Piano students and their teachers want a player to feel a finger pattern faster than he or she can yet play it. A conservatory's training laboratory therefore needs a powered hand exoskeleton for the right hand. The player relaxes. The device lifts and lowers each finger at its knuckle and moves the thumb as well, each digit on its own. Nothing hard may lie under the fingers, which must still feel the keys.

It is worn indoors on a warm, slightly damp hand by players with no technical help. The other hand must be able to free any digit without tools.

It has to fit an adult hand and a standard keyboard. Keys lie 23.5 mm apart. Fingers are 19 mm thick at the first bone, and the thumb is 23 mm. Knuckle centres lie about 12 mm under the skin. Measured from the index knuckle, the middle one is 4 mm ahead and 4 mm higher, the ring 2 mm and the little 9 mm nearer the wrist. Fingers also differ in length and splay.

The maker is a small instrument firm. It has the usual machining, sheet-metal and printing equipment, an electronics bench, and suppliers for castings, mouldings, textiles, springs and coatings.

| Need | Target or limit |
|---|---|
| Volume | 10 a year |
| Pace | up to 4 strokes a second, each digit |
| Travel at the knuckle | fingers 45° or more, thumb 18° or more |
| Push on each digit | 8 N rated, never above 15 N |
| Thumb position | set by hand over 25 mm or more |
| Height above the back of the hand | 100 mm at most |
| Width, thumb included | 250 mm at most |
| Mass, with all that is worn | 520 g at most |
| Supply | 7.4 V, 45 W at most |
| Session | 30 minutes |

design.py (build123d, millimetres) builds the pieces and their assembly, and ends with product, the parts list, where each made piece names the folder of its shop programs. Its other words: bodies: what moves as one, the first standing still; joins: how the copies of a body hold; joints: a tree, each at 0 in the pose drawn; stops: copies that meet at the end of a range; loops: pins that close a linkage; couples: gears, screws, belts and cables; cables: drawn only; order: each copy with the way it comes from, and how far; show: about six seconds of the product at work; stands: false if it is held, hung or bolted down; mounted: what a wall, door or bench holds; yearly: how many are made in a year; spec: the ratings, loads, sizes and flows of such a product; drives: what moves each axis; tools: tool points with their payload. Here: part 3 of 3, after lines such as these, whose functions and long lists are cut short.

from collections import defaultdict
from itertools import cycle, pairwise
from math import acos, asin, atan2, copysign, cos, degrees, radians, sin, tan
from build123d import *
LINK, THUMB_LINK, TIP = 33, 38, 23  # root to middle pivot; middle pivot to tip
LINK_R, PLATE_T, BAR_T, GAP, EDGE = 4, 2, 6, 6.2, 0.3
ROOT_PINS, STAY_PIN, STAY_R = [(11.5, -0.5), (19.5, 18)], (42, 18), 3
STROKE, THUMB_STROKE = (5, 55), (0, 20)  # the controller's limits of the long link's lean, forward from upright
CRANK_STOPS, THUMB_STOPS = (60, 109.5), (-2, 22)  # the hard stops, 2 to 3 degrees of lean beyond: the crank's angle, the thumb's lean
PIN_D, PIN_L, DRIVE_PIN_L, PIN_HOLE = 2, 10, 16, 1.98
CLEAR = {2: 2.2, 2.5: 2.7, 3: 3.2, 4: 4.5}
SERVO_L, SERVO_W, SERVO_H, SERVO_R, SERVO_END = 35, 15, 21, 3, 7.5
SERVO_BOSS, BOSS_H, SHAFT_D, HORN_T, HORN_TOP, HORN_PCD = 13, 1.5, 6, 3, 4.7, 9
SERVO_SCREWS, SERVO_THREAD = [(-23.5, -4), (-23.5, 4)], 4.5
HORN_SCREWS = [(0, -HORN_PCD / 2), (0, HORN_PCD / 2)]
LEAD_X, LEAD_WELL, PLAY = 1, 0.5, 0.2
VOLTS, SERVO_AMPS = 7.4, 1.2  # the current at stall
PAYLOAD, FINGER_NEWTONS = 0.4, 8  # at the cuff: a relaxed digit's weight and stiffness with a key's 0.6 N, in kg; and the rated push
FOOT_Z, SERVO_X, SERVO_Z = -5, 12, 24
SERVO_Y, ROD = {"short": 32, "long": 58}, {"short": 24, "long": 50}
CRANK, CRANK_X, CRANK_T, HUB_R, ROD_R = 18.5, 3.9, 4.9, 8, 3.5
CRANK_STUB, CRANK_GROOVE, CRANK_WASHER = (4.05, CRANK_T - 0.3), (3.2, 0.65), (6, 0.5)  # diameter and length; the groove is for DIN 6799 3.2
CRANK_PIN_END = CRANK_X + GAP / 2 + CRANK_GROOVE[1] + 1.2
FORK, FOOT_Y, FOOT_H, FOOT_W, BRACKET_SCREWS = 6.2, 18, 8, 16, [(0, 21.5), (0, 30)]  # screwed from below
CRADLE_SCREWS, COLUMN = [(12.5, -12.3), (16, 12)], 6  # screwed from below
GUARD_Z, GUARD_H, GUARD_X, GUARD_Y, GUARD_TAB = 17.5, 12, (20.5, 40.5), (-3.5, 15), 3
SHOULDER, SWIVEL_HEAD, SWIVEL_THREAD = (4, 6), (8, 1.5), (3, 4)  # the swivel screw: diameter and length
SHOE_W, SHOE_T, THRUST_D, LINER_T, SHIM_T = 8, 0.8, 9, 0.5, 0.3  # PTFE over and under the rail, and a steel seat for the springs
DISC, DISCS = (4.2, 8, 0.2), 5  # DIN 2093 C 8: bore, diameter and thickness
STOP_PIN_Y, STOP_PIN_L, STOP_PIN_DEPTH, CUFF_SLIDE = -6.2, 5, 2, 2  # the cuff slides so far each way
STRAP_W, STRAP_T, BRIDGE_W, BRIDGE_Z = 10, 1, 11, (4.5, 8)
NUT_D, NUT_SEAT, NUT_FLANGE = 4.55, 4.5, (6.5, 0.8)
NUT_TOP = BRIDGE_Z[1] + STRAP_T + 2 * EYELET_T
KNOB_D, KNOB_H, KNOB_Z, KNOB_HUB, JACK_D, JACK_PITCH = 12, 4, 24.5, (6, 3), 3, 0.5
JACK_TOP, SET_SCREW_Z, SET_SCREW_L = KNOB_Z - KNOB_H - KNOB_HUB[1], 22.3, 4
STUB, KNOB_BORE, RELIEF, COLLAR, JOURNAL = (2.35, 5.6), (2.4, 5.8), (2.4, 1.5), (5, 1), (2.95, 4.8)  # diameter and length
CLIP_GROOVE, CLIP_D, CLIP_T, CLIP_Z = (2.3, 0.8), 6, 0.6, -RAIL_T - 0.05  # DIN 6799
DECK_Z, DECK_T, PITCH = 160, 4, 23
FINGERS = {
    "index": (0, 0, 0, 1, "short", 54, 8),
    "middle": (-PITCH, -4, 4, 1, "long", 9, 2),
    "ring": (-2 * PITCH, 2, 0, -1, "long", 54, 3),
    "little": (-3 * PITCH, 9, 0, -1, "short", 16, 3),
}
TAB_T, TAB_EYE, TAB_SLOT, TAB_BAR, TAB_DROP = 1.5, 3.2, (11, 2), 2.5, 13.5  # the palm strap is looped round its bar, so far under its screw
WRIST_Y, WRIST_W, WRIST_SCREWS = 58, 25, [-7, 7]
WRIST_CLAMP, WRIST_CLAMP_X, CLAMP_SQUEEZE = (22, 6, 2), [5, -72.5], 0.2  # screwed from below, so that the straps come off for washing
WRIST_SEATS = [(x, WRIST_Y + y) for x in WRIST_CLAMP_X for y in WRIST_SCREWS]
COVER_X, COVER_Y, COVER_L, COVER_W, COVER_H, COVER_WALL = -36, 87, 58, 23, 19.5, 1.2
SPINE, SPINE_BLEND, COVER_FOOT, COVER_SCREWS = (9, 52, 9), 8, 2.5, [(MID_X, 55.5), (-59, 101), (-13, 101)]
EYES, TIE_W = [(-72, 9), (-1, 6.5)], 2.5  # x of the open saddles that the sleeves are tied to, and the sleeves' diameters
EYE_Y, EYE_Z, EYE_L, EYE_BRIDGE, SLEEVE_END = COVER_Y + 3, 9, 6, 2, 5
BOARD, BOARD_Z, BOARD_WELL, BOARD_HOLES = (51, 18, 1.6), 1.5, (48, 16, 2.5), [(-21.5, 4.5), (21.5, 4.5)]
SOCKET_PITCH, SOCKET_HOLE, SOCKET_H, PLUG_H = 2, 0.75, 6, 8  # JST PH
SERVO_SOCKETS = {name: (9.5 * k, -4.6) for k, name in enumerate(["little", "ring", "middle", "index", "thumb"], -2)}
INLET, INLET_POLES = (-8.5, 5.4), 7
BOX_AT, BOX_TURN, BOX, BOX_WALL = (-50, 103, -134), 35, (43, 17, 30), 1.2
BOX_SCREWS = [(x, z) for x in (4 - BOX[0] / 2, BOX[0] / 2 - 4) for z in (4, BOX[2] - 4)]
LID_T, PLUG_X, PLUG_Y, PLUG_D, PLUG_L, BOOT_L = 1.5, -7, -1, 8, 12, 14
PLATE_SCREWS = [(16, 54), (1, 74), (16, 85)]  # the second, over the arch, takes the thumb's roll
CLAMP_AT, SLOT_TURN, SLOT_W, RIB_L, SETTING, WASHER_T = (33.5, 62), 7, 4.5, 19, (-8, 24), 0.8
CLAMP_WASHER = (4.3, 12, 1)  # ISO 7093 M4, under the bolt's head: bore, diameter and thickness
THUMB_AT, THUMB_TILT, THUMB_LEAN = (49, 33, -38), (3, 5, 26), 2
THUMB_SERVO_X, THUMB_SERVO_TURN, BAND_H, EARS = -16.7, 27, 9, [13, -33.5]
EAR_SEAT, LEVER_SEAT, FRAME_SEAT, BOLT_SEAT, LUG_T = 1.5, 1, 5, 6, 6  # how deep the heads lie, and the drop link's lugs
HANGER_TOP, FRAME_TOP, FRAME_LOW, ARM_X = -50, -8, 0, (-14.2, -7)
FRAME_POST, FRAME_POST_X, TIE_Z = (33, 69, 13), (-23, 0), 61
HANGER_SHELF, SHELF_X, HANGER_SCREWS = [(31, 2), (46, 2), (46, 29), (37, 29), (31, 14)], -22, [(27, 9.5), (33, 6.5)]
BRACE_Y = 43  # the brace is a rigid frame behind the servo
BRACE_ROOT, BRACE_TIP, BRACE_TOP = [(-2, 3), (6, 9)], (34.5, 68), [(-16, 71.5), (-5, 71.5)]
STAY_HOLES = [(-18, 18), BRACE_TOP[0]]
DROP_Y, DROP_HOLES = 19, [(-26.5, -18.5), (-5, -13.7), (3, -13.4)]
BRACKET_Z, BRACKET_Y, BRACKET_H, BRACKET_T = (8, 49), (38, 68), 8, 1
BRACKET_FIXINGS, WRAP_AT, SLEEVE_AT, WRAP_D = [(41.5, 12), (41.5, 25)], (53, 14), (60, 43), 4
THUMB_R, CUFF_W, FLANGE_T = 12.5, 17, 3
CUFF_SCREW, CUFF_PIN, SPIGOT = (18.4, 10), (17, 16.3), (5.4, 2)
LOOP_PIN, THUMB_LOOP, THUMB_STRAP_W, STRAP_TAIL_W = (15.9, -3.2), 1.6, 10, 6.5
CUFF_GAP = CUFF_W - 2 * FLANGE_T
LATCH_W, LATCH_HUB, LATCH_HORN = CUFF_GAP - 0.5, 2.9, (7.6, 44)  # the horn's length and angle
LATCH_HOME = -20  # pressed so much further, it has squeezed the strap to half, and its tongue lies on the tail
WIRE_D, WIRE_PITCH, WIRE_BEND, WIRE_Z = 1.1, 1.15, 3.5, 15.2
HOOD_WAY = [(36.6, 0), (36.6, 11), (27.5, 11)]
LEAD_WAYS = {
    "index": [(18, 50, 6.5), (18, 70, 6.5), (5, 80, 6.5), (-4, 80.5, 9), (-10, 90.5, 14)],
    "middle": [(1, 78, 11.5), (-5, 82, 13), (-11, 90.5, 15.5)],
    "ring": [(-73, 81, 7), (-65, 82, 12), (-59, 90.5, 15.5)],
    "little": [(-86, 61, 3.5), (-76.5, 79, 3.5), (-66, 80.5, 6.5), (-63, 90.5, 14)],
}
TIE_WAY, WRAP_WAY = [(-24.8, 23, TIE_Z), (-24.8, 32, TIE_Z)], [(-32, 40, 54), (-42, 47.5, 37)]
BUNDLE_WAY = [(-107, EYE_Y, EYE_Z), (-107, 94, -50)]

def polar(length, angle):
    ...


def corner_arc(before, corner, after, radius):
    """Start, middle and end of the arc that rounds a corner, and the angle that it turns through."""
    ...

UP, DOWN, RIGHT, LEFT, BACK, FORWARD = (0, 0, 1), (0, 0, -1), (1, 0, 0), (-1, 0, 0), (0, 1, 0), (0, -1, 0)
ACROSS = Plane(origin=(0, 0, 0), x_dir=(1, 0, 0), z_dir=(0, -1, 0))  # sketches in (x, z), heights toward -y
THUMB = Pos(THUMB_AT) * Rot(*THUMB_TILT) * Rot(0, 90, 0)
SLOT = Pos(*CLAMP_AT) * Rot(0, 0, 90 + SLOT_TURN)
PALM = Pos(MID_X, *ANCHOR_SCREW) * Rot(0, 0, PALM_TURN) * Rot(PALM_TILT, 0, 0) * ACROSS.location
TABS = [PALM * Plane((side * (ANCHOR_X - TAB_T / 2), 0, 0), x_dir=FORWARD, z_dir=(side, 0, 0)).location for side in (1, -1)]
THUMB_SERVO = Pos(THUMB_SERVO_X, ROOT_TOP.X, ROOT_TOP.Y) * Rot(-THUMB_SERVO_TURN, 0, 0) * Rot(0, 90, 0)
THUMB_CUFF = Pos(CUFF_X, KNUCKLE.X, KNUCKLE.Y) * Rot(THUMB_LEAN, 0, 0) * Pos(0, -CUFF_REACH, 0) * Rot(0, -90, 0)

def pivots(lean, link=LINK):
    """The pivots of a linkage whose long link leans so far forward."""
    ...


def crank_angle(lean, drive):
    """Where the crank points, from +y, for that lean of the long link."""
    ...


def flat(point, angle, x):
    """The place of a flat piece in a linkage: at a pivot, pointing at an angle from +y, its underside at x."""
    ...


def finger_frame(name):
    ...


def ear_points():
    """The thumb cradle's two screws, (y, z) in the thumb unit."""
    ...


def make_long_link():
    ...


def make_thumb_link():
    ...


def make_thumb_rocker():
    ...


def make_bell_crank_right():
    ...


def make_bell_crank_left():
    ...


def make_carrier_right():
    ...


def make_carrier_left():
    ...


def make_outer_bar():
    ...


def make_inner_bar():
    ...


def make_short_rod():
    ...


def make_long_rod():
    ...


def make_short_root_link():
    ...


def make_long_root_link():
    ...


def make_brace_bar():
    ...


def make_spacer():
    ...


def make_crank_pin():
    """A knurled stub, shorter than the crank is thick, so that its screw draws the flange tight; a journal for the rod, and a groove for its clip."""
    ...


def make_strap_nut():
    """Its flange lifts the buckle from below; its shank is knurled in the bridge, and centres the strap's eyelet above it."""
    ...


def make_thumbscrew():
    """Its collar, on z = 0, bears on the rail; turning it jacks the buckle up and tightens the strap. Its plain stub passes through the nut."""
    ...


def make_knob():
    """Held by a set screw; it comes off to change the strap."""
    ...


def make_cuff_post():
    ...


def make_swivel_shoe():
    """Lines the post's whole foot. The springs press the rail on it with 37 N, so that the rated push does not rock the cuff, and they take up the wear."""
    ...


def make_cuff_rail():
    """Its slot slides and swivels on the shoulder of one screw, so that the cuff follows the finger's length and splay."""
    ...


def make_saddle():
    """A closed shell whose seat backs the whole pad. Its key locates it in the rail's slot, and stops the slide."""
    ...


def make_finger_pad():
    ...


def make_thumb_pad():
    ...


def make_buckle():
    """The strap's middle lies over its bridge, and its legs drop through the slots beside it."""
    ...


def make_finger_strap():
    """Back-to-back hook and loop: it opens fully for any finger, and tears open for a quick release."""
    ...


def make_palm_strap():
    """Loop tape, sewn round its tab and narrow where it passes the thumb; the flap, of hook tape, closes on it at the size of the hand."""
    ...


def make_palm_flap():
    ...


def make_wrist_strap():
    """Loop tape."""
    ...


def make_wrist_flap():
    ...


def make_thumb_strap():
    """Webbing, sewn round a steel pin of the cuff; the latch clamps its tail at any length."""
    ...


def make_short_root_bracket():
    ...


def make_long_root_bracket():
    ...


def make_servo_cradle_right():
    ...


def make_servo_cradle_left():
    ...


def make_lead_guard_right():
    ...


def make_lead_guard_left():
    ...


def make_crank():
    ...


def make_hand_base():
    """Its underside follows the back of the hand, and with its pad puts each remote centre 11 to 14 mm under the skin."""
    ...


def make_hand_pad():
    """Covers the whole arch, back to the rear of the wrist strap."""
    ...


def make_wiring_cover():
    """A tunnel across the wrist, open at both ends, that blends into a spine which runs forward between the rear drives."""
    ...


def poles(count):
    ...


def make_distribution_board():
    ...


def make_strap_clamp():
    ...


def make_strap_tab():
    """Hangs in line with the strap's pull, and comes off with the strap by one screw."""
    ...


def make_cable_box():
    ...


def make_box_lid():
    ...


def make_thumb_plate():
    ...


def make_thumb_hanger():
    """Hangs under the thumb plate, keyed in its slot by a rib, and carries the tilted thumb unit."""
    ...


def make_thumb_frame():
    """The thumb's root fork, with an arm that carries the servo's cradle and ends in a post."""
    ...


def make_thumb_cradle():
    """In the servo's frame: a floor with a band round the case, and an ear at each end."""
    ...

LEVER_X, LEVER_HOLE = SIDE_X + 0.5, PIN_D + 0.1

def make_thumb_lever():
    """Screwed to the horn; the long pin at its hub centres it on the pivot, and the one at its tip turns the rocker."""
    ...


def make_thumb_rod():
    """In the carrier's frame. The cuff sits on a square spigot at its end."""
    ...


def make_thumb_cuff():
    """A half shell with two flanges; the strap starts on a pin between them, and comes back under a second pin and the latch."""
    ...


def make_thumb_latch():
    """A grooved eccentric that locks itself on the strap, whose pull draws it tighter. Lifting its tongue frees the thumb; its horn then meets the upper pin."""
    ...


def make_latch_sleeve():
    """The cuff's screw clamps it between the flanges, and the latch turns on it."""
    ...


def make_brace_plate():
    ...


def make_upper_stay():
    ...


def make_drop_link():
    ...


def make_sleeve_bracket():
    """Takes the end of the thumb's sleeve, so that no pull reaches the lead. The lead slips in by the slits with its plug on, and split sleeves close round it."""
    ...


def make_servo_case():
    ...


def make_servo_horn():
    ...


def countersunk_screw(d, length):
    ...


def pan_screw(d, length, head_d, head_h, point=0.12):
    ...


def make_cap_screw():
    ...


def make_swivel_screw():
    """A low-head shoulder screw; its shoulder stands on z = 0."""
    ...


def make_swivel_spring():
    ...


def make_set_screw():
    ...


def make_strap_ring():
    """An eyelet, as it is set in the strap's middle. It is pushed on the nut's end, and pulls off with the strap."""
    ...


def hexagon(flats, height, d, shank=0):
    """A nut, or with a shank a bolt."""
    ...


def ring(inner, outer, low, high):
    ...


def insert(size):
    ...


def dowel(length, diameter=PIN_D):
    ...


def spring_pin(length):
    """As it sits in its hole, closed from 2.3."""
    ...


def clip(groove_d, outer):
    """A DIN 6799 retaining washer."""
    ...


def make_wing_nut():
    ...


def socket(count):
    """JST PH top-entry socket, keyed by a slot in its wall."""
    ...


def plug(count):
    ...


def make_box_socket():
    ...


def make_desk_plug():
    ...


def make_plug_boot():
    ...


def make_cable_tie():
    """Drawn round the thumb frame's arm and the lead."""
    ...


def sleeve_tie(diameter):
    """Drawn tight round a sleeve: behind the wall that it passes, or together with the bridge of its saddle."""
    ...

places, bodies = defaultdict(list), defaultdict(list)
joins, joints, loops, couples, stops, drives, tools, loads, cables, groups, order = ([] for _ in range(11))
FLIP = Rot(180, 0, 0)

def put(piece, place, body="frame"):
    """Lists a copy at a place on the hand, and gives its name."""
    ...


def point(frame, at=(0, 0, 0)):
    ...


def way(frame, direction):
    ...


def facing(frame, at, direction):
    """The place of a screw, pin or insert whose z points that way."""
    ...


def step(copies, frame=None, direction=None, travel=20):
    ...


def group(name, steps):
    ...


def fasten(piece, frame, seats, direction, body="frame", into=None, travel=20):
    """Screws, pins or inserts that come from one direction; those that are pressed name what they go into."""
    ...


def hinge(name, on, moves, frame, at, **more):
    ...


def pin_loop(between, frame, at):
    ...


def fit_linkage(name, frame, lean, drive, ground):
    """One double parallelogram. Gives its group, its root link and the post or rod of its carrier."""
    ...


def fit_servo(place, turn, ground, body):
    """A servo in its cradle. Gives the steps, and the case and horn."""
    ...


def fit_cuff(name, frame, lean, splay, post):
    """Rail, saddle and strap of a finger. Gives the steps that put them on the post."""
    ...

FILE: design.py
def fit_finger(name):
    """Linkage, bracket, servo and rod of one finger. Gives the steps that put them on the base, and those of the lead guard."""
    *_, side, drive, lean, splay = FINGERS[name]
    frame, p, hand = finger_frame(name), pivots(lean), "right" if side > 0 else "left"
    axis, angle, crank_body = Vector(SERVO_Y[drive], SERVO_Z), crank_angle(lean, drive), f"{name} crank"
    swing = [round(stop - angle, 2) for stop in CRANK_STOPS]
    hinge(name, "frame", crank_body, frame, axis, range=swing)
    hinge(f"{name} crank pin", crank_body, f"{name} rod", frame, axis + polar(CRANK, angle))
    hinge(f"{name} bell crank", "frame", f"{name} rocker", frame, p["top"])
    hinge(f"{name} knuckle", "frame", f"{name} link", frame, p["root"])
    pin_loop([f"{name} rod", f"{name} rocker"], frame, p["eye"])
    linkage, root, post = fit_linkage(name, frame, lean, drive, "frame")

    bracket = put(f"{drive.capitalize()} root bracket", frame)
    inserts = fasten("Insert M2", frame, [(*s, FOOT_Z) for s in BRACKET_SCREWS], DOWN, into=bracket)
    pins = fasten("Spring pin", frame, [(-PIN_L / 2, *s) for s in ROOT_PINS + [STAY_PIN] * (drive == "long")], RIGHT, into=root)
    joins.extend([pin, bracket, "press"] for pin in pins["put"])
    unit = group(f"{name} unit", [step(bracket), inserts, step(linkage, frame, (0, -0.6, 0.8), 60), pins, *fit_cuff(name, frame, lean, splay, post)])

    seat = frame * Pos(0, axis.X, 0)
    cradle, guard = put(f"Servo cradle {hand}", seat), put(f"Lead guard {hand}", seat)
    feet = [(side * a, b, FOOT_Z) for a, b in CRADLE_SCREWS]
    inserts = fasten("Insert M2", seat, feet, DOWN, into=cradle)
    servo = seat * Plane((side * SERVO_X, 0, SERVO_Z), x_dir=UP, z_dir=(-side, 0, 0)).location
    steps, motor = fit_servo(servo, side * (90 - angle), "frame", crank_body)
    place = frame * flat(axis, angle, side * CRANK_X) * (FLIP if side < 0 else Pos())
    crank, eye = put("Crank", place, crank_body), place * Pos(CRANK, 0, 0)
    pin, keeper = put("Crank pin", eye, crank_body), put("Crank clip", eye * Pos(0, 0, -CRANK_X - GAP / 2 - CLIP_T) * Rot(0, 0, 180), crank_body)
    joins.extend([[pin, crank, "press"], [keeper, pin, "snap"]])
    pinned = group(f"{name} crank", [
        step(crank), step(pin, eye, DOWN), step(put("Crank washer", eye * Pos(0, 0, CRANK_T), crank_body), eye, UP),
        fasten("Crank screw", eye, [(0, 0, CRANK_T + CRANK_WASHER[1])], UP, crank_body)])
    powered = group(f"{name} drive", [
        step(cradle), inserts, *steps, step(pinned, place, DOWN), fasten("Servo screw", place, [(*s, 0) for s in HORN_SCREWS], DOWN, crank_body)])
    drives.append({"joint": name, "by": motor, **SERVO_RATING})
    stops.extend({"joint": name, "at": end, "between": [crank, cradle]} for end in swing)
    return [
        step(unit, frame, UP, 80), fasten("Base screw", frame, [(*s, FOOT_Z - DECK_T) for s in BRACKET_SCREWS], DOWN),
        {"put": [powered], "path": [[side * (CRANK_PIN_END - 0.5), 0, 0], [0, 0, 60]]}, fasten("Base screw", seat, [(a, b, FOOT_Z - DECK_T) for a, b, _ in feet], DOWN),
        step(keeper, eye, RIGHT, 10)
    ], [step(guard, seat, UP), fasten("Long tapping screw", seat, [(*feet[1][:2], GUARD_Z + GUARD_TAB)], UP)]


def fit_thumb():
    """The thumb unit under its slotted plate. Gives the steps that put it on the base."""
    body, p, behind = "thumb unit", pivots(THUMB_LEAN, THUMB_LINK), BRACE_Y + BAR_T / 2
    plate, hanger, frame = put("Thumb plate", Pos()), put("Thumb hanger", THUMB, body), put("Thumb frame", THUMB, body)
    nut, washer = put("Wing nut", SLOT * Pos(0, 0, PLATE_T + WASHER_T) * Rot(0, 0, -60), body), put("Washer M4", SLOT * Pos(0, 0, PLATE_T), body)
    joints.append({"name": "thumb setting", "type": "slide", "on": "frame", "moves": body, "at": point(SLOT), "axis": way(SLOT, RIGHT), "range": list(SETTING), "holds_by": [hanger, plate]})
    stops.extend({"joint": "thumb setting", "at": end, "between": [hanger, plate]} for end in SETTING)
    swing = [end - THUMB_LEAN for end in THUMB_STOPS]
    hinge("thumb", body, "thumb rocker", THUMB, p["top"], range=swing)
    hinge("thumb knuckle", body, "thumb link", THUMB, p["root"])
    linkage, root, rod = fit_linkage("thumb", THUMB, THUMB_LEAN, None, body)

    place, carrier = THUMB * THUMB_CUFF, "thumb carrier"
    cuff, pad, loop = put("Thumb cuff", place, carrier), put("Thumb pad", place * ACROSS.location, carrier), put("Thumb strap", place * ACROSS.location, carrier)
    strap_pins = fasten("Long spring pin", place, [(x, -DRIVE_PIN_L / 2, z) for x, z in (CUFF_PIN, LOOP_PIN)], BACK, carrier, cuff)
    joins.append([pad, cuff, "glue"])
    pivot, reach = place * Pos(CUFF_SCREW[0], 0, CUFF_SCREW[1]) * ACROSS.location, Vector(CUFF_PIN) - Vector(CUFF_SCREW)
    latch, sleeve = put("Thumb latch", pivot, "thumb latch"), put("Latch sleeve", pivot * Pos(0, 0, -CUFF_GAP / 2), carrier)
    lifted = round(degrees(atan2(reach.Y, reach.X) - asin(PIN_D / 2 / reach.length)) - LATCH_HORN[1], 1)
    joints.append({"name": "thumb latch", "type": "hinge", "on": carrier, "moves": "thumb latch", "at": point(pivot), "axis": way(pivot, UP), "range": [LATCH_HOME, lifted], "holds_by": [latch, loop]})
    stops.extend({"joint": "thumb latch", "at": end, "between": [latch, other]} for end, other in ((LATCH_HOME, loop), (lifted, strap_pins["put"][0])))
    ring_steps = [step(cuff), step(pad, place, FORWARD), {"put": [loop], "in_place": "threaded"}, strap_pins]
    cuff_steps = [fasten("Insert M2", place, [(CUFF_SCREW[0], CUFF_W / 2 - SPIGOT[1], CUFF_SCREW[1])], FORWARD, carrier, rod), step(group("thumb cuff", ring_steps), place, FORWARD),
                  step(group("thumb latch", [step(latch), step(sleeve, pivot, UP)]), place, RIGHT),
                  fasten("Cuff screw", place, [(CUFF_SCREW[0], -CUFF_W / 2, CUFF_SCREW[1])], FORWARD, carrier, travel=25)]
    tools.append({"on": cuff, "at": point(place), "payload_kg": PAYLOAD})
    loads.append({"on": cuff, "newtons": FINGER_NEWTONS, "at": point(place), "way": way(place, RIGHT)})

    servo = THUMB * THUMB_SERVO
    cradle = put("Thumb cradle", servo, body)
    steps, motor = fit_servo(servo, THUMB_SERVO_TURN + THUMB_LEAN, body, "thumb rocker")
    place = THUMB * flat(p["top"], 90 + THUMB_LEAN, -LEVER_X) * FLIP
    lever = put("Thumb lever", place, "thumb rocker")
    powered = group("thumb drive", [step(cradle), *steps, step(lever, place, DOWN), fasten("Base screw", place, [(*s, LEVER_SEAT) for s in HORN_SCREWS], DOWN, "thumb rocker")])
    drives.append({"joint": "thumb", "by": motor, **SERVO_RATING})
    stops.extend({"joint": "thumb", "at": end, "between": [lever, cradle]} for end in swing)

    def sheet(piece, back):
        return put(piece, THUMB * Pos(0, back, 0) * ACROSS.location, body)

    ears, braces = [(ARM_X[0], *e) for e in ear_points()], [sheet("Brace plate", behind - BAR_T), sheet("Brace plate", behind + PLATE_T)]
    brace_pins = fasten("Pivot pin", THUMB, [(x, BRACE_Y - PIN_L / 2, z) for x, z in (*BRACE_ROOT, BRACE_TIP)], BACK, body, braces[0])
    joins.extend([pin, braces[1], "press"] for pin in brace_pins["put"])
    pins = fasten("Spring pin", THUMB, [(-PIN_L / 2, *s) for s in ROOT_PINS], RIGHT, body, root)
    joins.extend([pin, frame, "press"] for pin in pins["put"])
    hung = group("thumb hanger", [step(hanger), fasten("Insert M3", THUMB, [(FRAME_TOP, *s) for s in HANGER_SCREWS], RIGHT, body, hanger),
                                  step(put("Clamp washer", SLOT * Pos(0, 0, -BOLT_SEAT), body), SLOT, BACK),
                                  step(put("Clamp bolt", SLOT * Pos(0, 0, -BOLT_SEAT) * FLIP, body), SLOT, DOWN, 50)])
    tie = put("Cable tie", THUMB * Pos(0, 0, TIE_Z), body)
    joins.append([tie, frame, "tie"])
    unit = group("thumb unit", [
        step(frame), fasten("Insert M2", THUMB, ears, LEFT, body, frame),
        fasten("Insert M2", THUMB, [(x, behind - BAR_T, z) for x, z in BRACE_TOP], BACK, body, frame),
        step(hung, THUMB, LEFT, 40), fasten("Hanger screw", THUMB, [(FRAME_TOP + FRAME_SEAT, *s) for s in HANGER_SCREWS], RIGHT, body),
        step(sheet("Drop link", DROP_Y), THUMB, FORWARD, 5), fasten("Tapping screw", THUMB, [(x, DROP_Y - PLATE_T, z) for x, z in DROP_HOLES], FORWARD, body, travel=8),
        step(linkage, THUMB, (0, -0.8, 0.6), 60), pins, *cuff_steps,
        step(powered, THUMB, LEFT, 30), fasten("Ear screw", servo, [(x, 0, EAR_SEAT - BAND_H) for x in EARS], DOWN, body),
        step(sheet("Brace bar", behind), THUMB, BACK), fasten("Brace screw", THUMB, [(BRACE_TOP[1][0], behind, BRACE_TOP[1][1])], BACK, body),
        step(sheet("Upper stay", behind + PLATE_T), THUMB, BACK), fasten("Stay screw", THUMB, [(STAY_HOLES[1][0], behind + PLATE_T, STAY_HOLES[1][1])], BACK, body),
        fasten("Tapping screw", THUMB, [(STAY_HOLES[0][0], behind + PLATE_T, STAY_HOLES[0][1])], BACK, body),
        step(braces[0], THUMB, RIGHT, 30), step(braces[1], THUMB, BACK), brace_pins,
        step(put("Sleeve bracket", THUMB, body), THUMB, LEFT), fasten("Tapping screw", THUMB, [(SHELF_X - BRACKET_T, *s) for s in BRACKET_FIXINGS], LEFT, body),
        {"put": [tie, put("Sleeve tie", facing(THUMB, (SHELF_X, *SLEEVE_AT), RIGHT), body)], "in_place": "tied"}])
    return [step(plate, Pos(), RIGHT, 30), fasten("Thumb plate screw", Pos(), [(*s, PLATE_T) for s in PLATE_SCREWS], UP)], \
           [step(unit, SLOT, DOWN, 80), step(washer, SLOT, UP, 7), step(nut, SLOT, UP, 7)]

def fit_wiring(base):
    """Board, plugs, cover and cable box. Gives their steps."""
    place = Pos(COVER_X, COVER_Y, BOARD_Z)
    board, top = put("Distribution board", place), place * Pos(0, 0, BOARD[2])
    kinds = [*(("Servo", p) for p in SERVO_SOCKETS.values()), ("Inlet", INLET)]
    sockets, plugs = ([put(f"{kind} {part}", top * Pos(*p)) for kind, p in kinds] for part in ("socket", "plug"))
    joins.extend([*([s, board, "solder"] for s in sockets), *([p, s, "press"] for p, s in zip(plugs, sockets))])
    fitted = group("board", [step(board), step(sockets, top, UP)])
    hang = Pos(BOX_AT) * Rot(0, 0, BOX_TURN)
    outlet = hang * Pos(PLUG_X, PLUG_Y, 0)
    box, socket_copy, plug_copy = put("Cable box", hang), put("Box socket", outlet), put("Desk plug", outlet)
    boot = put("Plug boot", outlet * Pos(0, 0, -PLUG_L))
    joins.append([plug_copy, socket_copy, "press"])
    ties = [put(piece, Plane((x - TIE_W / 2, EYE_Y, EYE_Z - EYE_BRIDGE / 2), x_dir=(0, 1, 1), z_dir=RIGHT).location) for piece, (x, _) in zip(("Bundle saddle tie", "Sleeve saddle tie"), EYES)]
    joins.extend([tie, base, "tie"] for tie in ties)
    box_tie = put("Bundle tie", hang * Pos(0, PLUG_Y, BOX[2] - BOX_WALL) * FLIP)
    boxed = group("cable box", [
        step(box), step(socket_copy, hang, DOWN), step(put("Socket nut", outlet * Pos(0, 0, BOX_WALL)), hang, UP, 8),
        {"put": [box_tie], "in_place": "tied"}, step(put("Box lid", hang), hang, BACK),
        fasten("Tapping screw", hang, [(x, BOX[1] / 2, z) for x, z in BOX_SCREWS], BACK), step([plug_copy, boot], hang, DOWN)])
    return [step(fitted, top, UP), fasten("Tapping screw", top, [(*s, 0) for s in BOARD_HOLES], UP), step(plugs, top, UP), {"put": ties, "in_place": "tied"},
            step(put("Wiring cover", Pos()), Pos(), UP, 40), fasten("Cover screw", Pos(), [(*s, COVER_FOOT) for s in COVER_SCREWS], UP), step(boxed, hang, DOWN)]


def fit_straps(base):
    """Gives the steps for the straps' inserts, and those for the pad and the straps, which go on last and come off with the drives in place."""
    pad, under = put("Hand pad", Pos()), CLAMP_SQUEEZE - DECK_T - STRAP_T - WRIST_CLAMP[2]
    joins.append([pad, base, "glue"])
    inserts = [fasten("Insert M2", Pos(), [(*s, -DECK_T) for s in WRIST_SEATS], DOWN, into=base), *(fasten("Insert M2.5", tab, [(0, 0, 0)], UP, into=base) for tab in TABS)]
    wrist = [put(piece, Pos(0, WRIST_Y, 0) * ACROSS.location) for piece in ("Wrist strap", "Wrist flap")]
    clamps = [put("Strap clamp", Pos(x, WRIST_Y, under) * Rot(0, 0, 90)) for x in WRIST_CLAMP_X]
    steps = [step(pad, Pos(), DOWN, 10), *(step(half, Pos(), DOWN) for half in wrist), step(clamps, Pos(), DOWN, 5), fasten("Strap screw", Pos(), [(*s, under) for s in WRIST_SEATS], DOWN)]
    for piece, place in zip(("Palm strap", "Palm flap"), TABS):
        half, tab = put(piece, PALM), put("Strap tab", place)
        stitched = group(piece.lower(), [step(tab), {"put": [half], "in_place": "threaded"}])
        steps += [step(stitched, place, RIGHT), fasten("Anchor screw", place, [(0, 0, TAB_T)], UP)]
    return inserts, steps


def lay(diameter, finish, corners, radius, owners="frame"):
    """A cable along straights with rounded corners; owners: the body of all its corners, or of each."""
    owners = [owners] * len(corners) if isinstance(owners, str) else owners
    runs = [(b - a).normalized() for a, b in zip(corners, corners[1:])]
    stations = [(owners[0], corners[0], runs[0])]
    for k in range(1, len(corners) - 1):
        start, middle, end, _ = corner_arc(*corners[k - 1:k + 2], radius)
        stations += [(owners[k], start, runs[k - 1]), (owners[k], middle, (runs[k - 1] + runs[k]).normalized()), (owners[k], end, runs[k])]
    stations.append((owners[-1], corners[-1], runs[-1]))
    cables.append({"d": diameter, "finish": finish, "through": [[body, point(Pos(), at), way(Pos(), run)] for body, at, run in stations]})


def lay_lead(corners, across, body="frame", socket_name=None):
    """A servo's three wires, side by side; they fan out into the plug of the socket that is named."""
    for k, colour in enumerate(("white", "red", "black"), -1):
        side, wire = Vector(across) * (k * WIRE_PITCH), []
        for before, corner, after in zip([None, *corners], corners, [*corners[1:], None]):
            if before is None or after is None:
                wire.append(corner + side)
                continue
            run = (corner - before).normalized()
            mitre = (run + (after - corner).normalized()).normalized()
            wire.append(corner + side - run * (side.dot(mitre) / run.dot(mitre)))
            side -= mitre * (2 * side.dot(mitre))
        if socket_name:
            end = plug_top(SERVO_SOCKETS[socket_name]) + Vector(k * SOCKET_PITCH, 0, 0)
            wire += [Vector(end.X, wire[-1].Y, wire[-1].Z), Vector(end.X, end.Y, WIRE_Z), end]
        lay(WIRE_D, f"{colour} plastic", wire, WIRE_BEND, body)


def plug_top(spot):
    return Vector(COVER_X + spot[0], COVER_Y + spot[1] - 0.55, BOARD_Z + BOARD[2] + PLUG_H)


def spots(frame, *points):
    return [(frame * Pos(p)).position for p in points]


def lay_cables():
    (main_x, main_d), (thumb_x, thumb_d) = EYES
    for name, (_, _, _, side, drive, *_) in FINGERS.items():
        seat, case, z = finger_frame(name) * Pos(0, SERVO_Y[drive], 0), SERVO_X + SERVO_H - LEAD_WELL, SERVO_Z + LEAD_X
        hood = spots(seat, *((side * x, y, z) for x, y in ((case, 0), *HOOD_WAY)))
        lay_lead([*hood, Vector(hood[-1].X, hood[-1].Y, LEAD_WAYS[name][0][2]), *map(Vector, LEAD_WAYS[name])], UP, socket_name=name)

    servo, flange = THUMB * THUMB_SERVO, SHELF_X + TIE_W + 1
    over = spots(servo, (LEAD_X, 0, LEAD_WELL - SERVO_H), (LEAD_X, 0, -SERVO_H - 3.2), (-SERVO_L + 4, 0, -SERVO_H - 3.2))
    wrap = spots(THUMB, *WRAP_WAY, (SHELF_X - 17, *WRAP_AT), (flange, *WRAP_AT))
    lay_lead([*over, *spots(THUMB, *TIE_WAY), wrap[0] - (wrap[1] - wrap[0]).normalized() * 4, wrap[0]], way(servo, BACK), "thumb unit")
    lay(WRAP_D, "black plastic", wrap, 3.1 * WRAP_D, "thumb unit")
    lay_lead(spots(THUMB, (flange, *WRAP_AT), (flange + 6, *WRAP_AT), (flange + 6, *SLEEVE_AT), (flange, *SLEEVE_AT)), way(THUMB, (0, 0.97, -0.23)), "thumb unit")
    mouth = Vector(thumb_x - SLEEVE_END, EYE_Y, EYE_Z)
    lay(thumb_d, "black fabric", [*spots(THUMB, (flange, *SLEEVE_AT), (SHELF_X - 37, *SLEEVE_AT)), mouth + Vector(16, 0, 0), mouth], 3.2 * thumb_d, ["thumb unit"] * 2 + ["frame"] * 2)
    lay_lead([mouth, mouth + Vector(-2, 0, 0), mouth + Vector(-6, 0, 4.5)], BACK, socket_name="thumb")

    hang, mouth = Pos(BOX_AT) * Rot(0, 0, BOX_TURN), Vector(main_x + SLEEVE_END, EYE_Y, EYE_Z)
    lay(main_d, "black fabric", [mouth, *map(Vector, BUNDLE_WAY), *spots(hang, (0, PLUG_Y, BOX[2] + 24), (0, PLUG_Y, BOX[2] - 5))], 3.1 * main_d)
    for k, (x, colour) in enumerate(zip(poles(INLET_POLES), ["white"] + ["black"] * 3 + ["red"] * 3)):
        start, end = plug_top(INLET) + Vector(x, 0, 0), mouth + Vector(0, *tuple(polar(2.4, 360 * k / INLET_POLES))[:2])
        lay(WIRE_D, f"{colour} plastic", [start, Vector(start.X, start.Y, WIRE_Z), Vector(end.X + 10, end.Y, WIRE_Z), end + Vector(3, 0, 0), end], WIRE_BEND)
    for k, colour in enumerate(("red", "black", "white"), -1):  # the bundle's three red and three black wires are spliced in the box
        y = PLUG_Y + 2 * k
        lay(1.6, f"{colour} plastic", spots(hang, (0, y, BOX[2] - 5), (0, y, BOX[2] - 9), (PLUG_X, y, 12), (PLUG_X, y, 7)), 5)


SERVO_RATING = {"rated": 0.3, "peak": 0.75, "speed": 600, "brake": False}

bodies["frame"] = []
base = put("Hand base", Pos())
finger_steps = {name: fit_finger(name) for name in FINGERS}
plate_steps, thumb_steps = fit_thumb()
strap_inserts, strap_steps = fit_straps(base)
order += [step(base), fasten("Insert M2.5", Pos(), [(*s, 0) for s in PLATE_SCREWS], UP, into=base),
          fasten("Insert M2", Pos(), [(*s, 0) for s in COVER_SCREWS], UP, into=base), *strap_inserts,
          *(s for name in ("middle", "ring", "index", "little") for s in finger_steps[name][0]), *plate_steps, *thumb_steps,
          *(s for name in FINGERS for s in finger_steps[name][1]), *fit_wiring(base), *strap_steps]
lay_cables()


def copies(name, shape):
    return [place * shape for place in places[name]]


if __name__ == "__main__":
    assembly = Compound(children=[
        *copies("Hand base", make_hand_base()),  # Hand base
        *copies("Hand pad", make_hand_pad()),  # Hand pad
        *copies("Wrist strap", make_wrist_strap()),  # Wrist strap
        *copies("Wrist flap", make_wrist_flap()),  # Wrist flap
        *copies("Palm strap", make_palm_strap()),  # Palm strap
        *copies("Palm flap", make_palm_flap()),  # Palm flap
        *copies("Strap clamp", make_strap_clamp()),  # Strap clamp
        *copies("Strap tab", make_strap_tab()),  # Strap tab
        *copies("Short root bracket", make_short_root_bracket()),  # Short root bracket
        *copies("Long root bracket", make_long_root_bracket()),  # Long root bracket
        *copies("Short root link", make_short_root_link()),  # Short root link
        *copies("Long root link", make_long_root_link()),  # Long root link
        *copies("Long link", make_long_link()),  # Long link
        *copies("Bell crank right", make_bell_crank_right()),  # Bell crank right
        *copies("Bell crank left", make_bell_crank_left()),  # Bell crank left
        *copies("Inner bar", make_inner_bar()),  # Inner bar
        *copies("Outer bar", make_outer_bar()),  # Outer bar
        *copies("Carrier right", make_carrier_right()),  # Carrier right
        *copies("Carrier left", make_carrier_left()),  # Carrier left
        *copies("Spacer", make_spacer()),  # Spacer
        *copies("Cuff post", make_cuff_post()),  # Cuff post
        *copies("Cuff rail", make_cuff_rail()),  # Cuff rail
        *copies("Swivel shoe", make_swivel_shoe()),  # Swivel shoe
        *copies("Saddle", make_saddle()),  # Saddle
        *copies("Finger pad", make_finger_pad()),  # Finger pad
        *copies("Buckle", make_buckle()),  # Buckle
        *copies("Finger strap", make_finger_strap()),  # Finger strap
        *copies("Strap nut", make_strap_nut()),  # Strap nut
        *copies("Thumbscrew", make_thumbscrew()),  # Thumbscrew
        *copies("Knob", make_knob()),  # Knob
        *copies("Servo cradle right", make_servo_cradle_right()),  # Servo cradle right
        *copies("Servo cradle left", make_servo_cradle_left()),  # Servo cradle left
        *copies("Lead guard right", make_lead_guard_right()),  # Lead guard right
        *copies("Lead guard left", make_lead_guard_left()),  # Lead guard left
        *copies("Crank", make_crank()),  # Crank
        *copies("Crank pin", make_crank_pin()),  # Crank pin
        *copies("Short rod", make_short_rod()),  # Short rod
        *copies("Long rod", make_long_rod()),  # Long rod
        *copies("Thumb plate", make_thumb_plate()),  # Thumb plate
        *copies("Thumb hanger", make_thumb_hanger()),  # Thumb hanger
        *copies("Thumb frame", make_thumb_frame()),  # Thumb frame
        *copies("Thumb cradle", make_thumb_cradle()),  # Thumb cradle
        *copies("Thumb lever", make_thumb_lever()),  # Thumb lever
        *copies("Thumb link", make_thumb_link()),  # Thumb link
        *copies("Thumb rocker", make_thumb_rocker()),  # Thumb rocker
        *copies("Thumb rod", make_thumb_rod()),  # Thumb rod
        *copies("Thumb cuff", make_thumb_cuff()),  # Thumb cuff
        *copies("Thumb latch", make_thumb_latch()),  # Thumb latch
        *copies("Latch sleeve", make_latch_sleeve()),  # Latch sleeve
        *copies("Thumb pad", make_thumb_pad()),  # Thumb pad
        *copies("Thumb strap", make_thumb_strap()),  # Thumb strap
        *copies("Brace plate", make_brace_plate()),  # Brace plate
        *copies("Brace bar", make_brace_bar()),  # Brace bar
        *copies("Upper stay", make_upper_stay()),  # Upper stay
        *copies("Drop link", make_drop_link()),  # Drop link
        *copies("Sleeve bracket", make_sleeve_bracket()),  # Sleeve bracket
        *copies("Distribution board", make_distribution_board()),  # Distribution board
        *copies("Wiring cover", make_wiring_cover()),  # Wiring cover
        *copies("Cable box", make_cable_box()),  # Cable box
        *copies("Box lid", make_box_lid()),  # Box lid
        *copies("Servo case", make_servo_case()),  # Servo case
        *copies("Servo horn", make_servo_horn()),  # Servo horn
        *copies("Pivot pin", dowel(PIN_L)),  # Pivot pin
        *copies("Long pin", dowel(DRIVE_PIN_L)),  # Long pin
        *copies("Spring pin", spring_pin(PIN_L)),  # Spring pin
        *copies("Long spring pin", spring_pin(DRIVE_PIN_L)),  # Long spring pin
        *copies("Plate screw", countersunk_screw(2, 4)),  # Plate screw
        *copies("Servo screw", countersunk_screw(2, 6)),  # Servo screw
        *copies("Base screw", countersunk_screw(2, 8)),  # Base screw
        *copies("Strap screw", countersunk_screw(2, 6)),  # Strap screw
        *copies("Anchor screw", pan_screw(2.5, 6, 5, 2.1)),  # Anchor screw
        *copies("Swivel screw", make_swivel_screw()),  # Swivel screw
        *copies("Swivel washer", ring(DISC[0], THRUST_D, 0, LINER_T)),  # Swivel washer
        *copies("Swivel shim", ring(DISC[0], THRUST_D, 0, SHIM_T)),  # Swivel shim
        *copies("Swivel spring", make_swivel_spring()),  # Swivel spring
        *copies("Stop pin", dowel(STOP_PIN_L)),  # Stop pin
        *copies("Set screw", make_set_screw()),  # Set screw
        *copies("Strap ring", make_strap_ring()),  # Strap ring
        *copies("Crank screw", pan_screw(2, 4, 4, 1.6)),  # Crank screw
        *copies("Cover screw", pan_screw(2, 6, 4, 1.6)),  # Cover screw
        *copies("Brace screw", pan_screw(2, 10, 4, 1.6)),  # Brace screw
        *copies("Stay screw", pan_screw(2, 12, 4, 1.6)),  # Stay screw
        *copies("Ear screw", pan_screw(2, 14, 4, 1.6)),  # Ear screw
        *copies("Cuff screw", pan_screw(2, 20, 4, 1.6)),  # Cuff screw
        *copies("Thumb plate screw", pan_screw(2.5, 6, 5, 2.1)),  # Thumb plate screw
        *copies("Tapping screw", pan_screw(2.2, 6.5, 4.2, 1.8, 0.8)),  # Tapping screw
        *copies("Long tapping screw", pan_screw(2.2, 9.5, 4.2, 1.8, 0.8)),  # Long tapping screw
        *copies("Hanger screw", make_cap_screw()),  # Hanger screw
        *copies("Clamp bolt", hexagon(7, 2.8, 4, 14)),  # Clamp bolt
        *copies("Clamp washer", ring(*CLAMP_WASHER[:2], 0, CLAMP_WASHER[2])),  # Clamp washer
        *copies("Washer M4", ring(4.3, 9, 0, WASHER_T)),  # Washer M4
        *copies("Wing nut", make_wing_nut()),  # Wing nut
        *copies("Insert M2", insert(2)),  # Insert M2
        *copies("Insert M2.5", insert(2.5)),  # Insert M2.5
        *copies("Insert M3", insert(3)),  # Insert M3
        *copies("Clip", clip(CLIP_GROOVE[0], CLIP_D)),  # Clip
        *copies("Crank clip", clip(CRANK_GROOVE[0], 7)),  # Crank clip
        *copies("Crank washer", ring(CLEAR[2], CRANK_WASHER[0], 0, CRANK_WASHER[1])),  # Crank washer
        *copies("Servo socket", socket(3)),  # Servo socket
        *copies("Servo plug", plug(3)),  # Servo plug
        *copies("Inlet socket", socket(INLET_POLES)),  # Inlet socket
        *copies("Inlet plug", plug(INLET_POLES)),  # Inlet plug
        *copies("Box socket", make_box_socket()),  # Box socket
        *copies("Socket nut", hexagon(10, 2, PLUG_D)),  # Socket nut
        *copies("Desk plug", make_desk_plug()),  # Desk plug
        *copies("Plug boot", make_plug_boot()),  # Plug boot
        *copies("Cable tie", make_cable_tie()),  # Cable tie
        *copies("Bundle tie", sleeve_tie(EYES[0][1])),  # Bundle tie
        *copies("Sleeve tie", sleeve_tie(EYES[1][1])),  # Sleeve tie
        *copies("Bundle saddle tie", sleeve_tie(EYES[0][1] + EYE_BRIDGE)),  # Bundle saddle tie
        *copies("Sleeve saddle tie", sleeve_tie(EYES[1][1] + EYE_BRIDGE)),  # Sleeve saddle tie
    ])

MADE = {  # material and finish: pieces
    ("PA12", "white plastic"): ["Hand base", "Short root bracket", "Long root bracket", "Saddle", "Buckle", "Servo cradle right", "Servo cradle left", "Lead guard right",
        "Lead guard left", "Crank", "Thumb hanger", "Thumb frame", "Thumb cradle", "Thumb lever", "Thumb rod", "Thumb cuff", "Thumb latch", "Wiring cover"],
    ("foam", "black foam"): ["Hand pad", "Finger pad", "Thumb pad"],
    ("fabric", "black fabric"): ["Wrist strap", "Wrist flap", "Palm strap", "Palm flap", "Finger strap", "Thumb strap"],
    ("aluminium 5052-H32", "aluminium"): ["Strap clamp", "Strap tab", "Sleeve bracket"],
    ("acetal (POM)", "black plastic"): ["Short root link", "Long root link", "Inner bar", "Outer bar", "Short rod", "Long rod", "Brace bar"],
    ("aluminium 6061-T6", "aluminium"): ["Long link", "Bell crank right", "Bell crank left", "Carrier right", "Carrier left", "Spacer", "Cuff post", "Cuff rail",
        "Thumb plate", "Thumb link", "Thumb rocker", "Brace plate", "Upper stay", "Drop link", "Latch sleeve"],
    ("PTFE", "white plastic"): ["Swivel shoe"],
    ("brass C360", "brass"): ["Strap nut"],
    ("alloy steel 42CrMo4", "nickel"): ["Thumbscrew"],
    ("aluminium 6061-T6", "black anodised"): ["Knob"],
    ("stainless steel 303", "stainless steel"): ["Crank pin"],
    ("FR4", "green plastic"): ["Distribution board"],
    ("PA12", "#7d858a plastic"): ["Cable box", "Box lid"],
}
STANDARD = {
    "Pivot pin": "ISO2338 2x10", "Long pin": "ISO2338 2x16", "Plate screw": "ISO10642 M2x4", "Servo screw": "ISO10642 M2x6", "Base screw": "ISO10642 M2x8",
    "Stop pin": "ISO2338 2x5", "Set screw": "ISO4026 M2x4", "Strap screw": "ISO10642 M2x6", "Anchor screw": "ISO7045 M2.5x6",
    "Crank screw": "ISO7045 M2x4", "Cover screw": "ISO7045 M2x6", "Brace screw": "ISO7045 M2x10", "Stay screw": "ISO7045 M2x12", "Ear screw": "ISO7045 M2x14",
    "Cuff screw": "ISO7045 M2x20", "Thumb plate screw": "ISO7045 M2.5x6", "Tapping screw": "TAPPING 2.2x6.5", "Long tapping screw": "TAPPING 2.2x9.5",
    "Hanger screw": "ISO4762 M3x10", "Clamp bolt": "ISO4017 M4x14", "Washer M4": "ISO7089 M4", "Wing nut": "DIN315 M4",
    "Insert M2": "INSERT M2x4", "Insert M2.5": "INSERT M2.5x4", "Insert M3": "INSERT M3x4", "Clip": "DIN6799 2.3", "Crank clip": "DIN6799 3.2",
}
SERVO = "digital bus servo with disc horn, metal gears 300:1, 7.4 V 1.2 A, 0.75 N m, 0.10 s per 60 degrees, driver with a hardware limit on the motor's current, set by a resistor"


def thread(d, pitch, start, end, male=False):
    return {"male": male, "d": d, "pitch": pitch, "from": list(start), "to": list(end)}


pieces = {name: {"folder": name.lower().replace(" ", "_"), "material": material, "finish": finish} for (material, finish), names in MADE.items() for name in names}
pieces |= {name: {"bought": size, "finish": "brass" if "INSERT" in size else "stainless steel"} for name, size in STANDARD.items()}
pieces |= {
    "Servo case": {"bought": SERVO, "finish": "black plastic", "grams": 23, "threads": [thread(2, 0.4, (*s, 0), (*s, -SERVO_THREAD)) for s in SERVO_SCREWS]},
    "Servo horn": {"bought": SERVO, "finish": "aluminium", "grams": 1.5, "threads": [thread(2, 0.4, (*s, HORN_TOP), (*s, HORN_TOP - HORN_T)) for s in HORN_SCREWS]},
    "Spring pin": {"bought": "light slotted spring pin 2 x 10, ISO 13337", "finish": "stainless steel", "material": "stainless spring steel 301"},
    "Long spring pin": {"bought": "light slotted spring pin 2 x 16, ISO 13337", "finish": "stainless steel", "material": "stainless spring steel 301"},
    "Swivel screw": {"bought": "low-head shoulder screw 4 x 6, M3", "finish": "stainless steel", "material": "stainless steel 304",
                     "threads": [thread(SWIVEL_THREAD[0], 0.5, (0, 0, 0), (0, 0, -SWIVEL_THREAD[1]), True)]},
    "Swivel washer": {"bought": "PTFE washer 4.2 x 9 x 0.5", "finish": "white plastic", "material": "PTFE"},
    "Swivel shim": {"bought": "shim washer 4.2 x 9 x 0.3", "finish": "stainless steel", "material": "stainless steel 304"},
    "Swivel spring": {"bought": "disc springs DIN 2093 C 8 x 4.2 x 0.2, five in series, free 2.25, 37 N at 1.4", "finish": "stainless steel", "material": "stainless spring steel 301"},
    "Strap ring": {"bought": "brass eyelet 4.5 x 7", "finish": "brass", "material": "brass C260", "set": True},
    "Crank washer": {"bought": "large washer 2.2 x 6 x 0.5", "finish": "stainless steel", "material": "stainless steel 304"},
    "Clamp washer": {"bought": "large washer 4.3 x 12 x 1, ISO 7093", "finish": "stainless steel", "material": "stainless steel 304"},
    "Servo socket": {"bought": "JST B3B-PH-K socket, 2 A", "finish": "white plastic", "grams": 0.2},
    "Servo plug": {"bought": "JST PHR-3 plug, 2 A", "finish": "white plastic", "grams": 0.2},
    "Inlet socket": {"bought": "JST B7B-PH-K socket, 2 A a pole", "finish": "white plastic", "grams": 0.4},
    "Inlet plug": {"bought": "JST PHR-7 plug, 2 A a pole", "finish": "white plastic", "grams": 0.4},
    "Box socket": {"bought": "round push-pull panel socket M8, 3 poles, 8 A", "finish": "nickel", "grams": 3, "threads": [thread(PLUG_D, 0.5, (0, 0, 0), (0, 0, 7), True)]},
    "Socket nut": {"bought": "panel nut M8 x 0.5", "finish": "nickel", "grams": 0.6, "threads": [thread(PLUG_D, 0.5, (0, 0, 0), (0, 0, 2))]},
    "Desk plug": {"bought": "round push-pull plug, 3 poles, 8 A", "finish": "nickel", "grams": 3},
    "Plug boot": {"bought": "round push-pull plug, 3 poles, 8 A", "finish": "black rubber", "grams": 0.5},
    **{name: {"bought": "cable tie 2.5 x 100", "finish": "black plastic", "material": "PA6", "grams": 0.2, "flexible": True}
       for name in ("Cable tie", "Bundle tie", "Sleeve tie", "Bundle saddle tie", "Sleeve saddle tie")},
}
pieces["Thumbscrew"]["threads"] = [thread(JACK_D, JACK_PITCH, (0, 0, COLLAR[1] + RELIEF[1]), (0, 0, JACK_TOP), True)]
pieces["Strap nut"]["threads"] = [thread(JACK_D, JACK_PITCH, (0, 0, BRIDGE_Z[0] - NUT_FLANGE[1]), (0, 0, NUT_TOP))]


def stroke(**leans):
    """The servos' angles at which the fingers' long links lean so far."""
    return {name: round(crank_angle(lean, FINGERS[name][4]) - crank_angle(FINGERS[name][5], FINGERS[name][4]), 1) for name, lean in leans.items()}


HIGH, LOW, THUMB_IN = STROKE[0] + 2, STROKE[1] - 2, THUMB_STROKE[1] - THUMB_LEAN
product = {
    "name": "Hand exoskeleton for piano training",
    "yearly": 10,
    "pieces": pieces,
    "bodies": dict(bodies),
    # Machine screws in metal and in inserts are set with threadlocker. Hook and loop closes the finger and hand straps' overlaps.
    # The palm straps and the thumb strap are sewn to themselves, in loops round their tabs' bars and the cuff's pin, and are captive there.
    "joins": joins,
    "joints": joints,
    "loops": loops,
    "couples": couples,
    "stops": stops,
    # The driven ranges end at hard stops, on which each servo is zeroed; the controller keeps to STROKE and THUMB_STROKE.
    # The thumb swings toward the palm; at its hard stop it clears the index knuckle and the lowered finger, at every setting.
    # Each servo's torque is limited to its rated 0.3 N m, 10 to 12 N at the cuff, and is dropped on a large position error or a silent bus.
    # Should that fail, the hardware limit on the motor's current holds the steady push to 15 N: its resistor is chosen on a force gauge, for 0.3 to 0.39 N m.
    "drives": drives,  # at the servo's horn; a finger's knuckle turns 1.10 to 1.16 times as far, with 0.26 N m rated
    "tools": tools,
    # Supply: one rail of 7.4 V, limited to 6 A, from the controller's supply on the desk, through its latching stop button, which cuts all five drives.
    # Supply, ground and the serial bus come in by the desk plug (8 A) and the box socket, and run through the main bundle to J6 of the
    # distribution board: three poles of 2 A each for supply and for ground. The board has a 100 uF bulk capacitor, and a 1.5 A fuse for each servo,
    # which the supply's 6 A opens within a second.
    # Little, ring, middle, index and thumb servo: J1 to J5, each by its own lead (white bus, red supply, black ground, 2 A), 1.2 A at stall without its current limit, 6 A in all.
    # Each servo holds its driver, which cuts out when it overheats, and its position sensor, which is read over the bus.
    # There are no brakes, fans or other sensors. The sleeves are split braid, closed round the plugged leads.
    "cables": cables,
    "order": groups + order,
    "show": [
        *({"move": {**stroke(index=a, ring=a, middle=b, little=b), "thumb": thumb}, "seconds": 0.7} for a, b, thumb in [(HIGH, LOW, THUMB_IN), (LOW, HIGH, 0)] * 2),
        *({"move": {**stroke(**dict.fromkeys(FINGERS, lean)), "thumb": thumb}, "seconds": 0.7} for lean, thumb in [(HIGH, 0), (LOW, THUMB_IN), (HIGH, 0)]),
        {"move": dict.fromkeys([*FINGERS, "thumb"], 0), "seconds": 0.8},
    ],
    "stands": False,
    "mounted": ["Hand base-1", "Hand pad-1"],
    "spec": {"grams": 520, "volts": VOLTS, "watts": 45,
             "loads": loads},  # the rated push, along each cuff's stroke
}
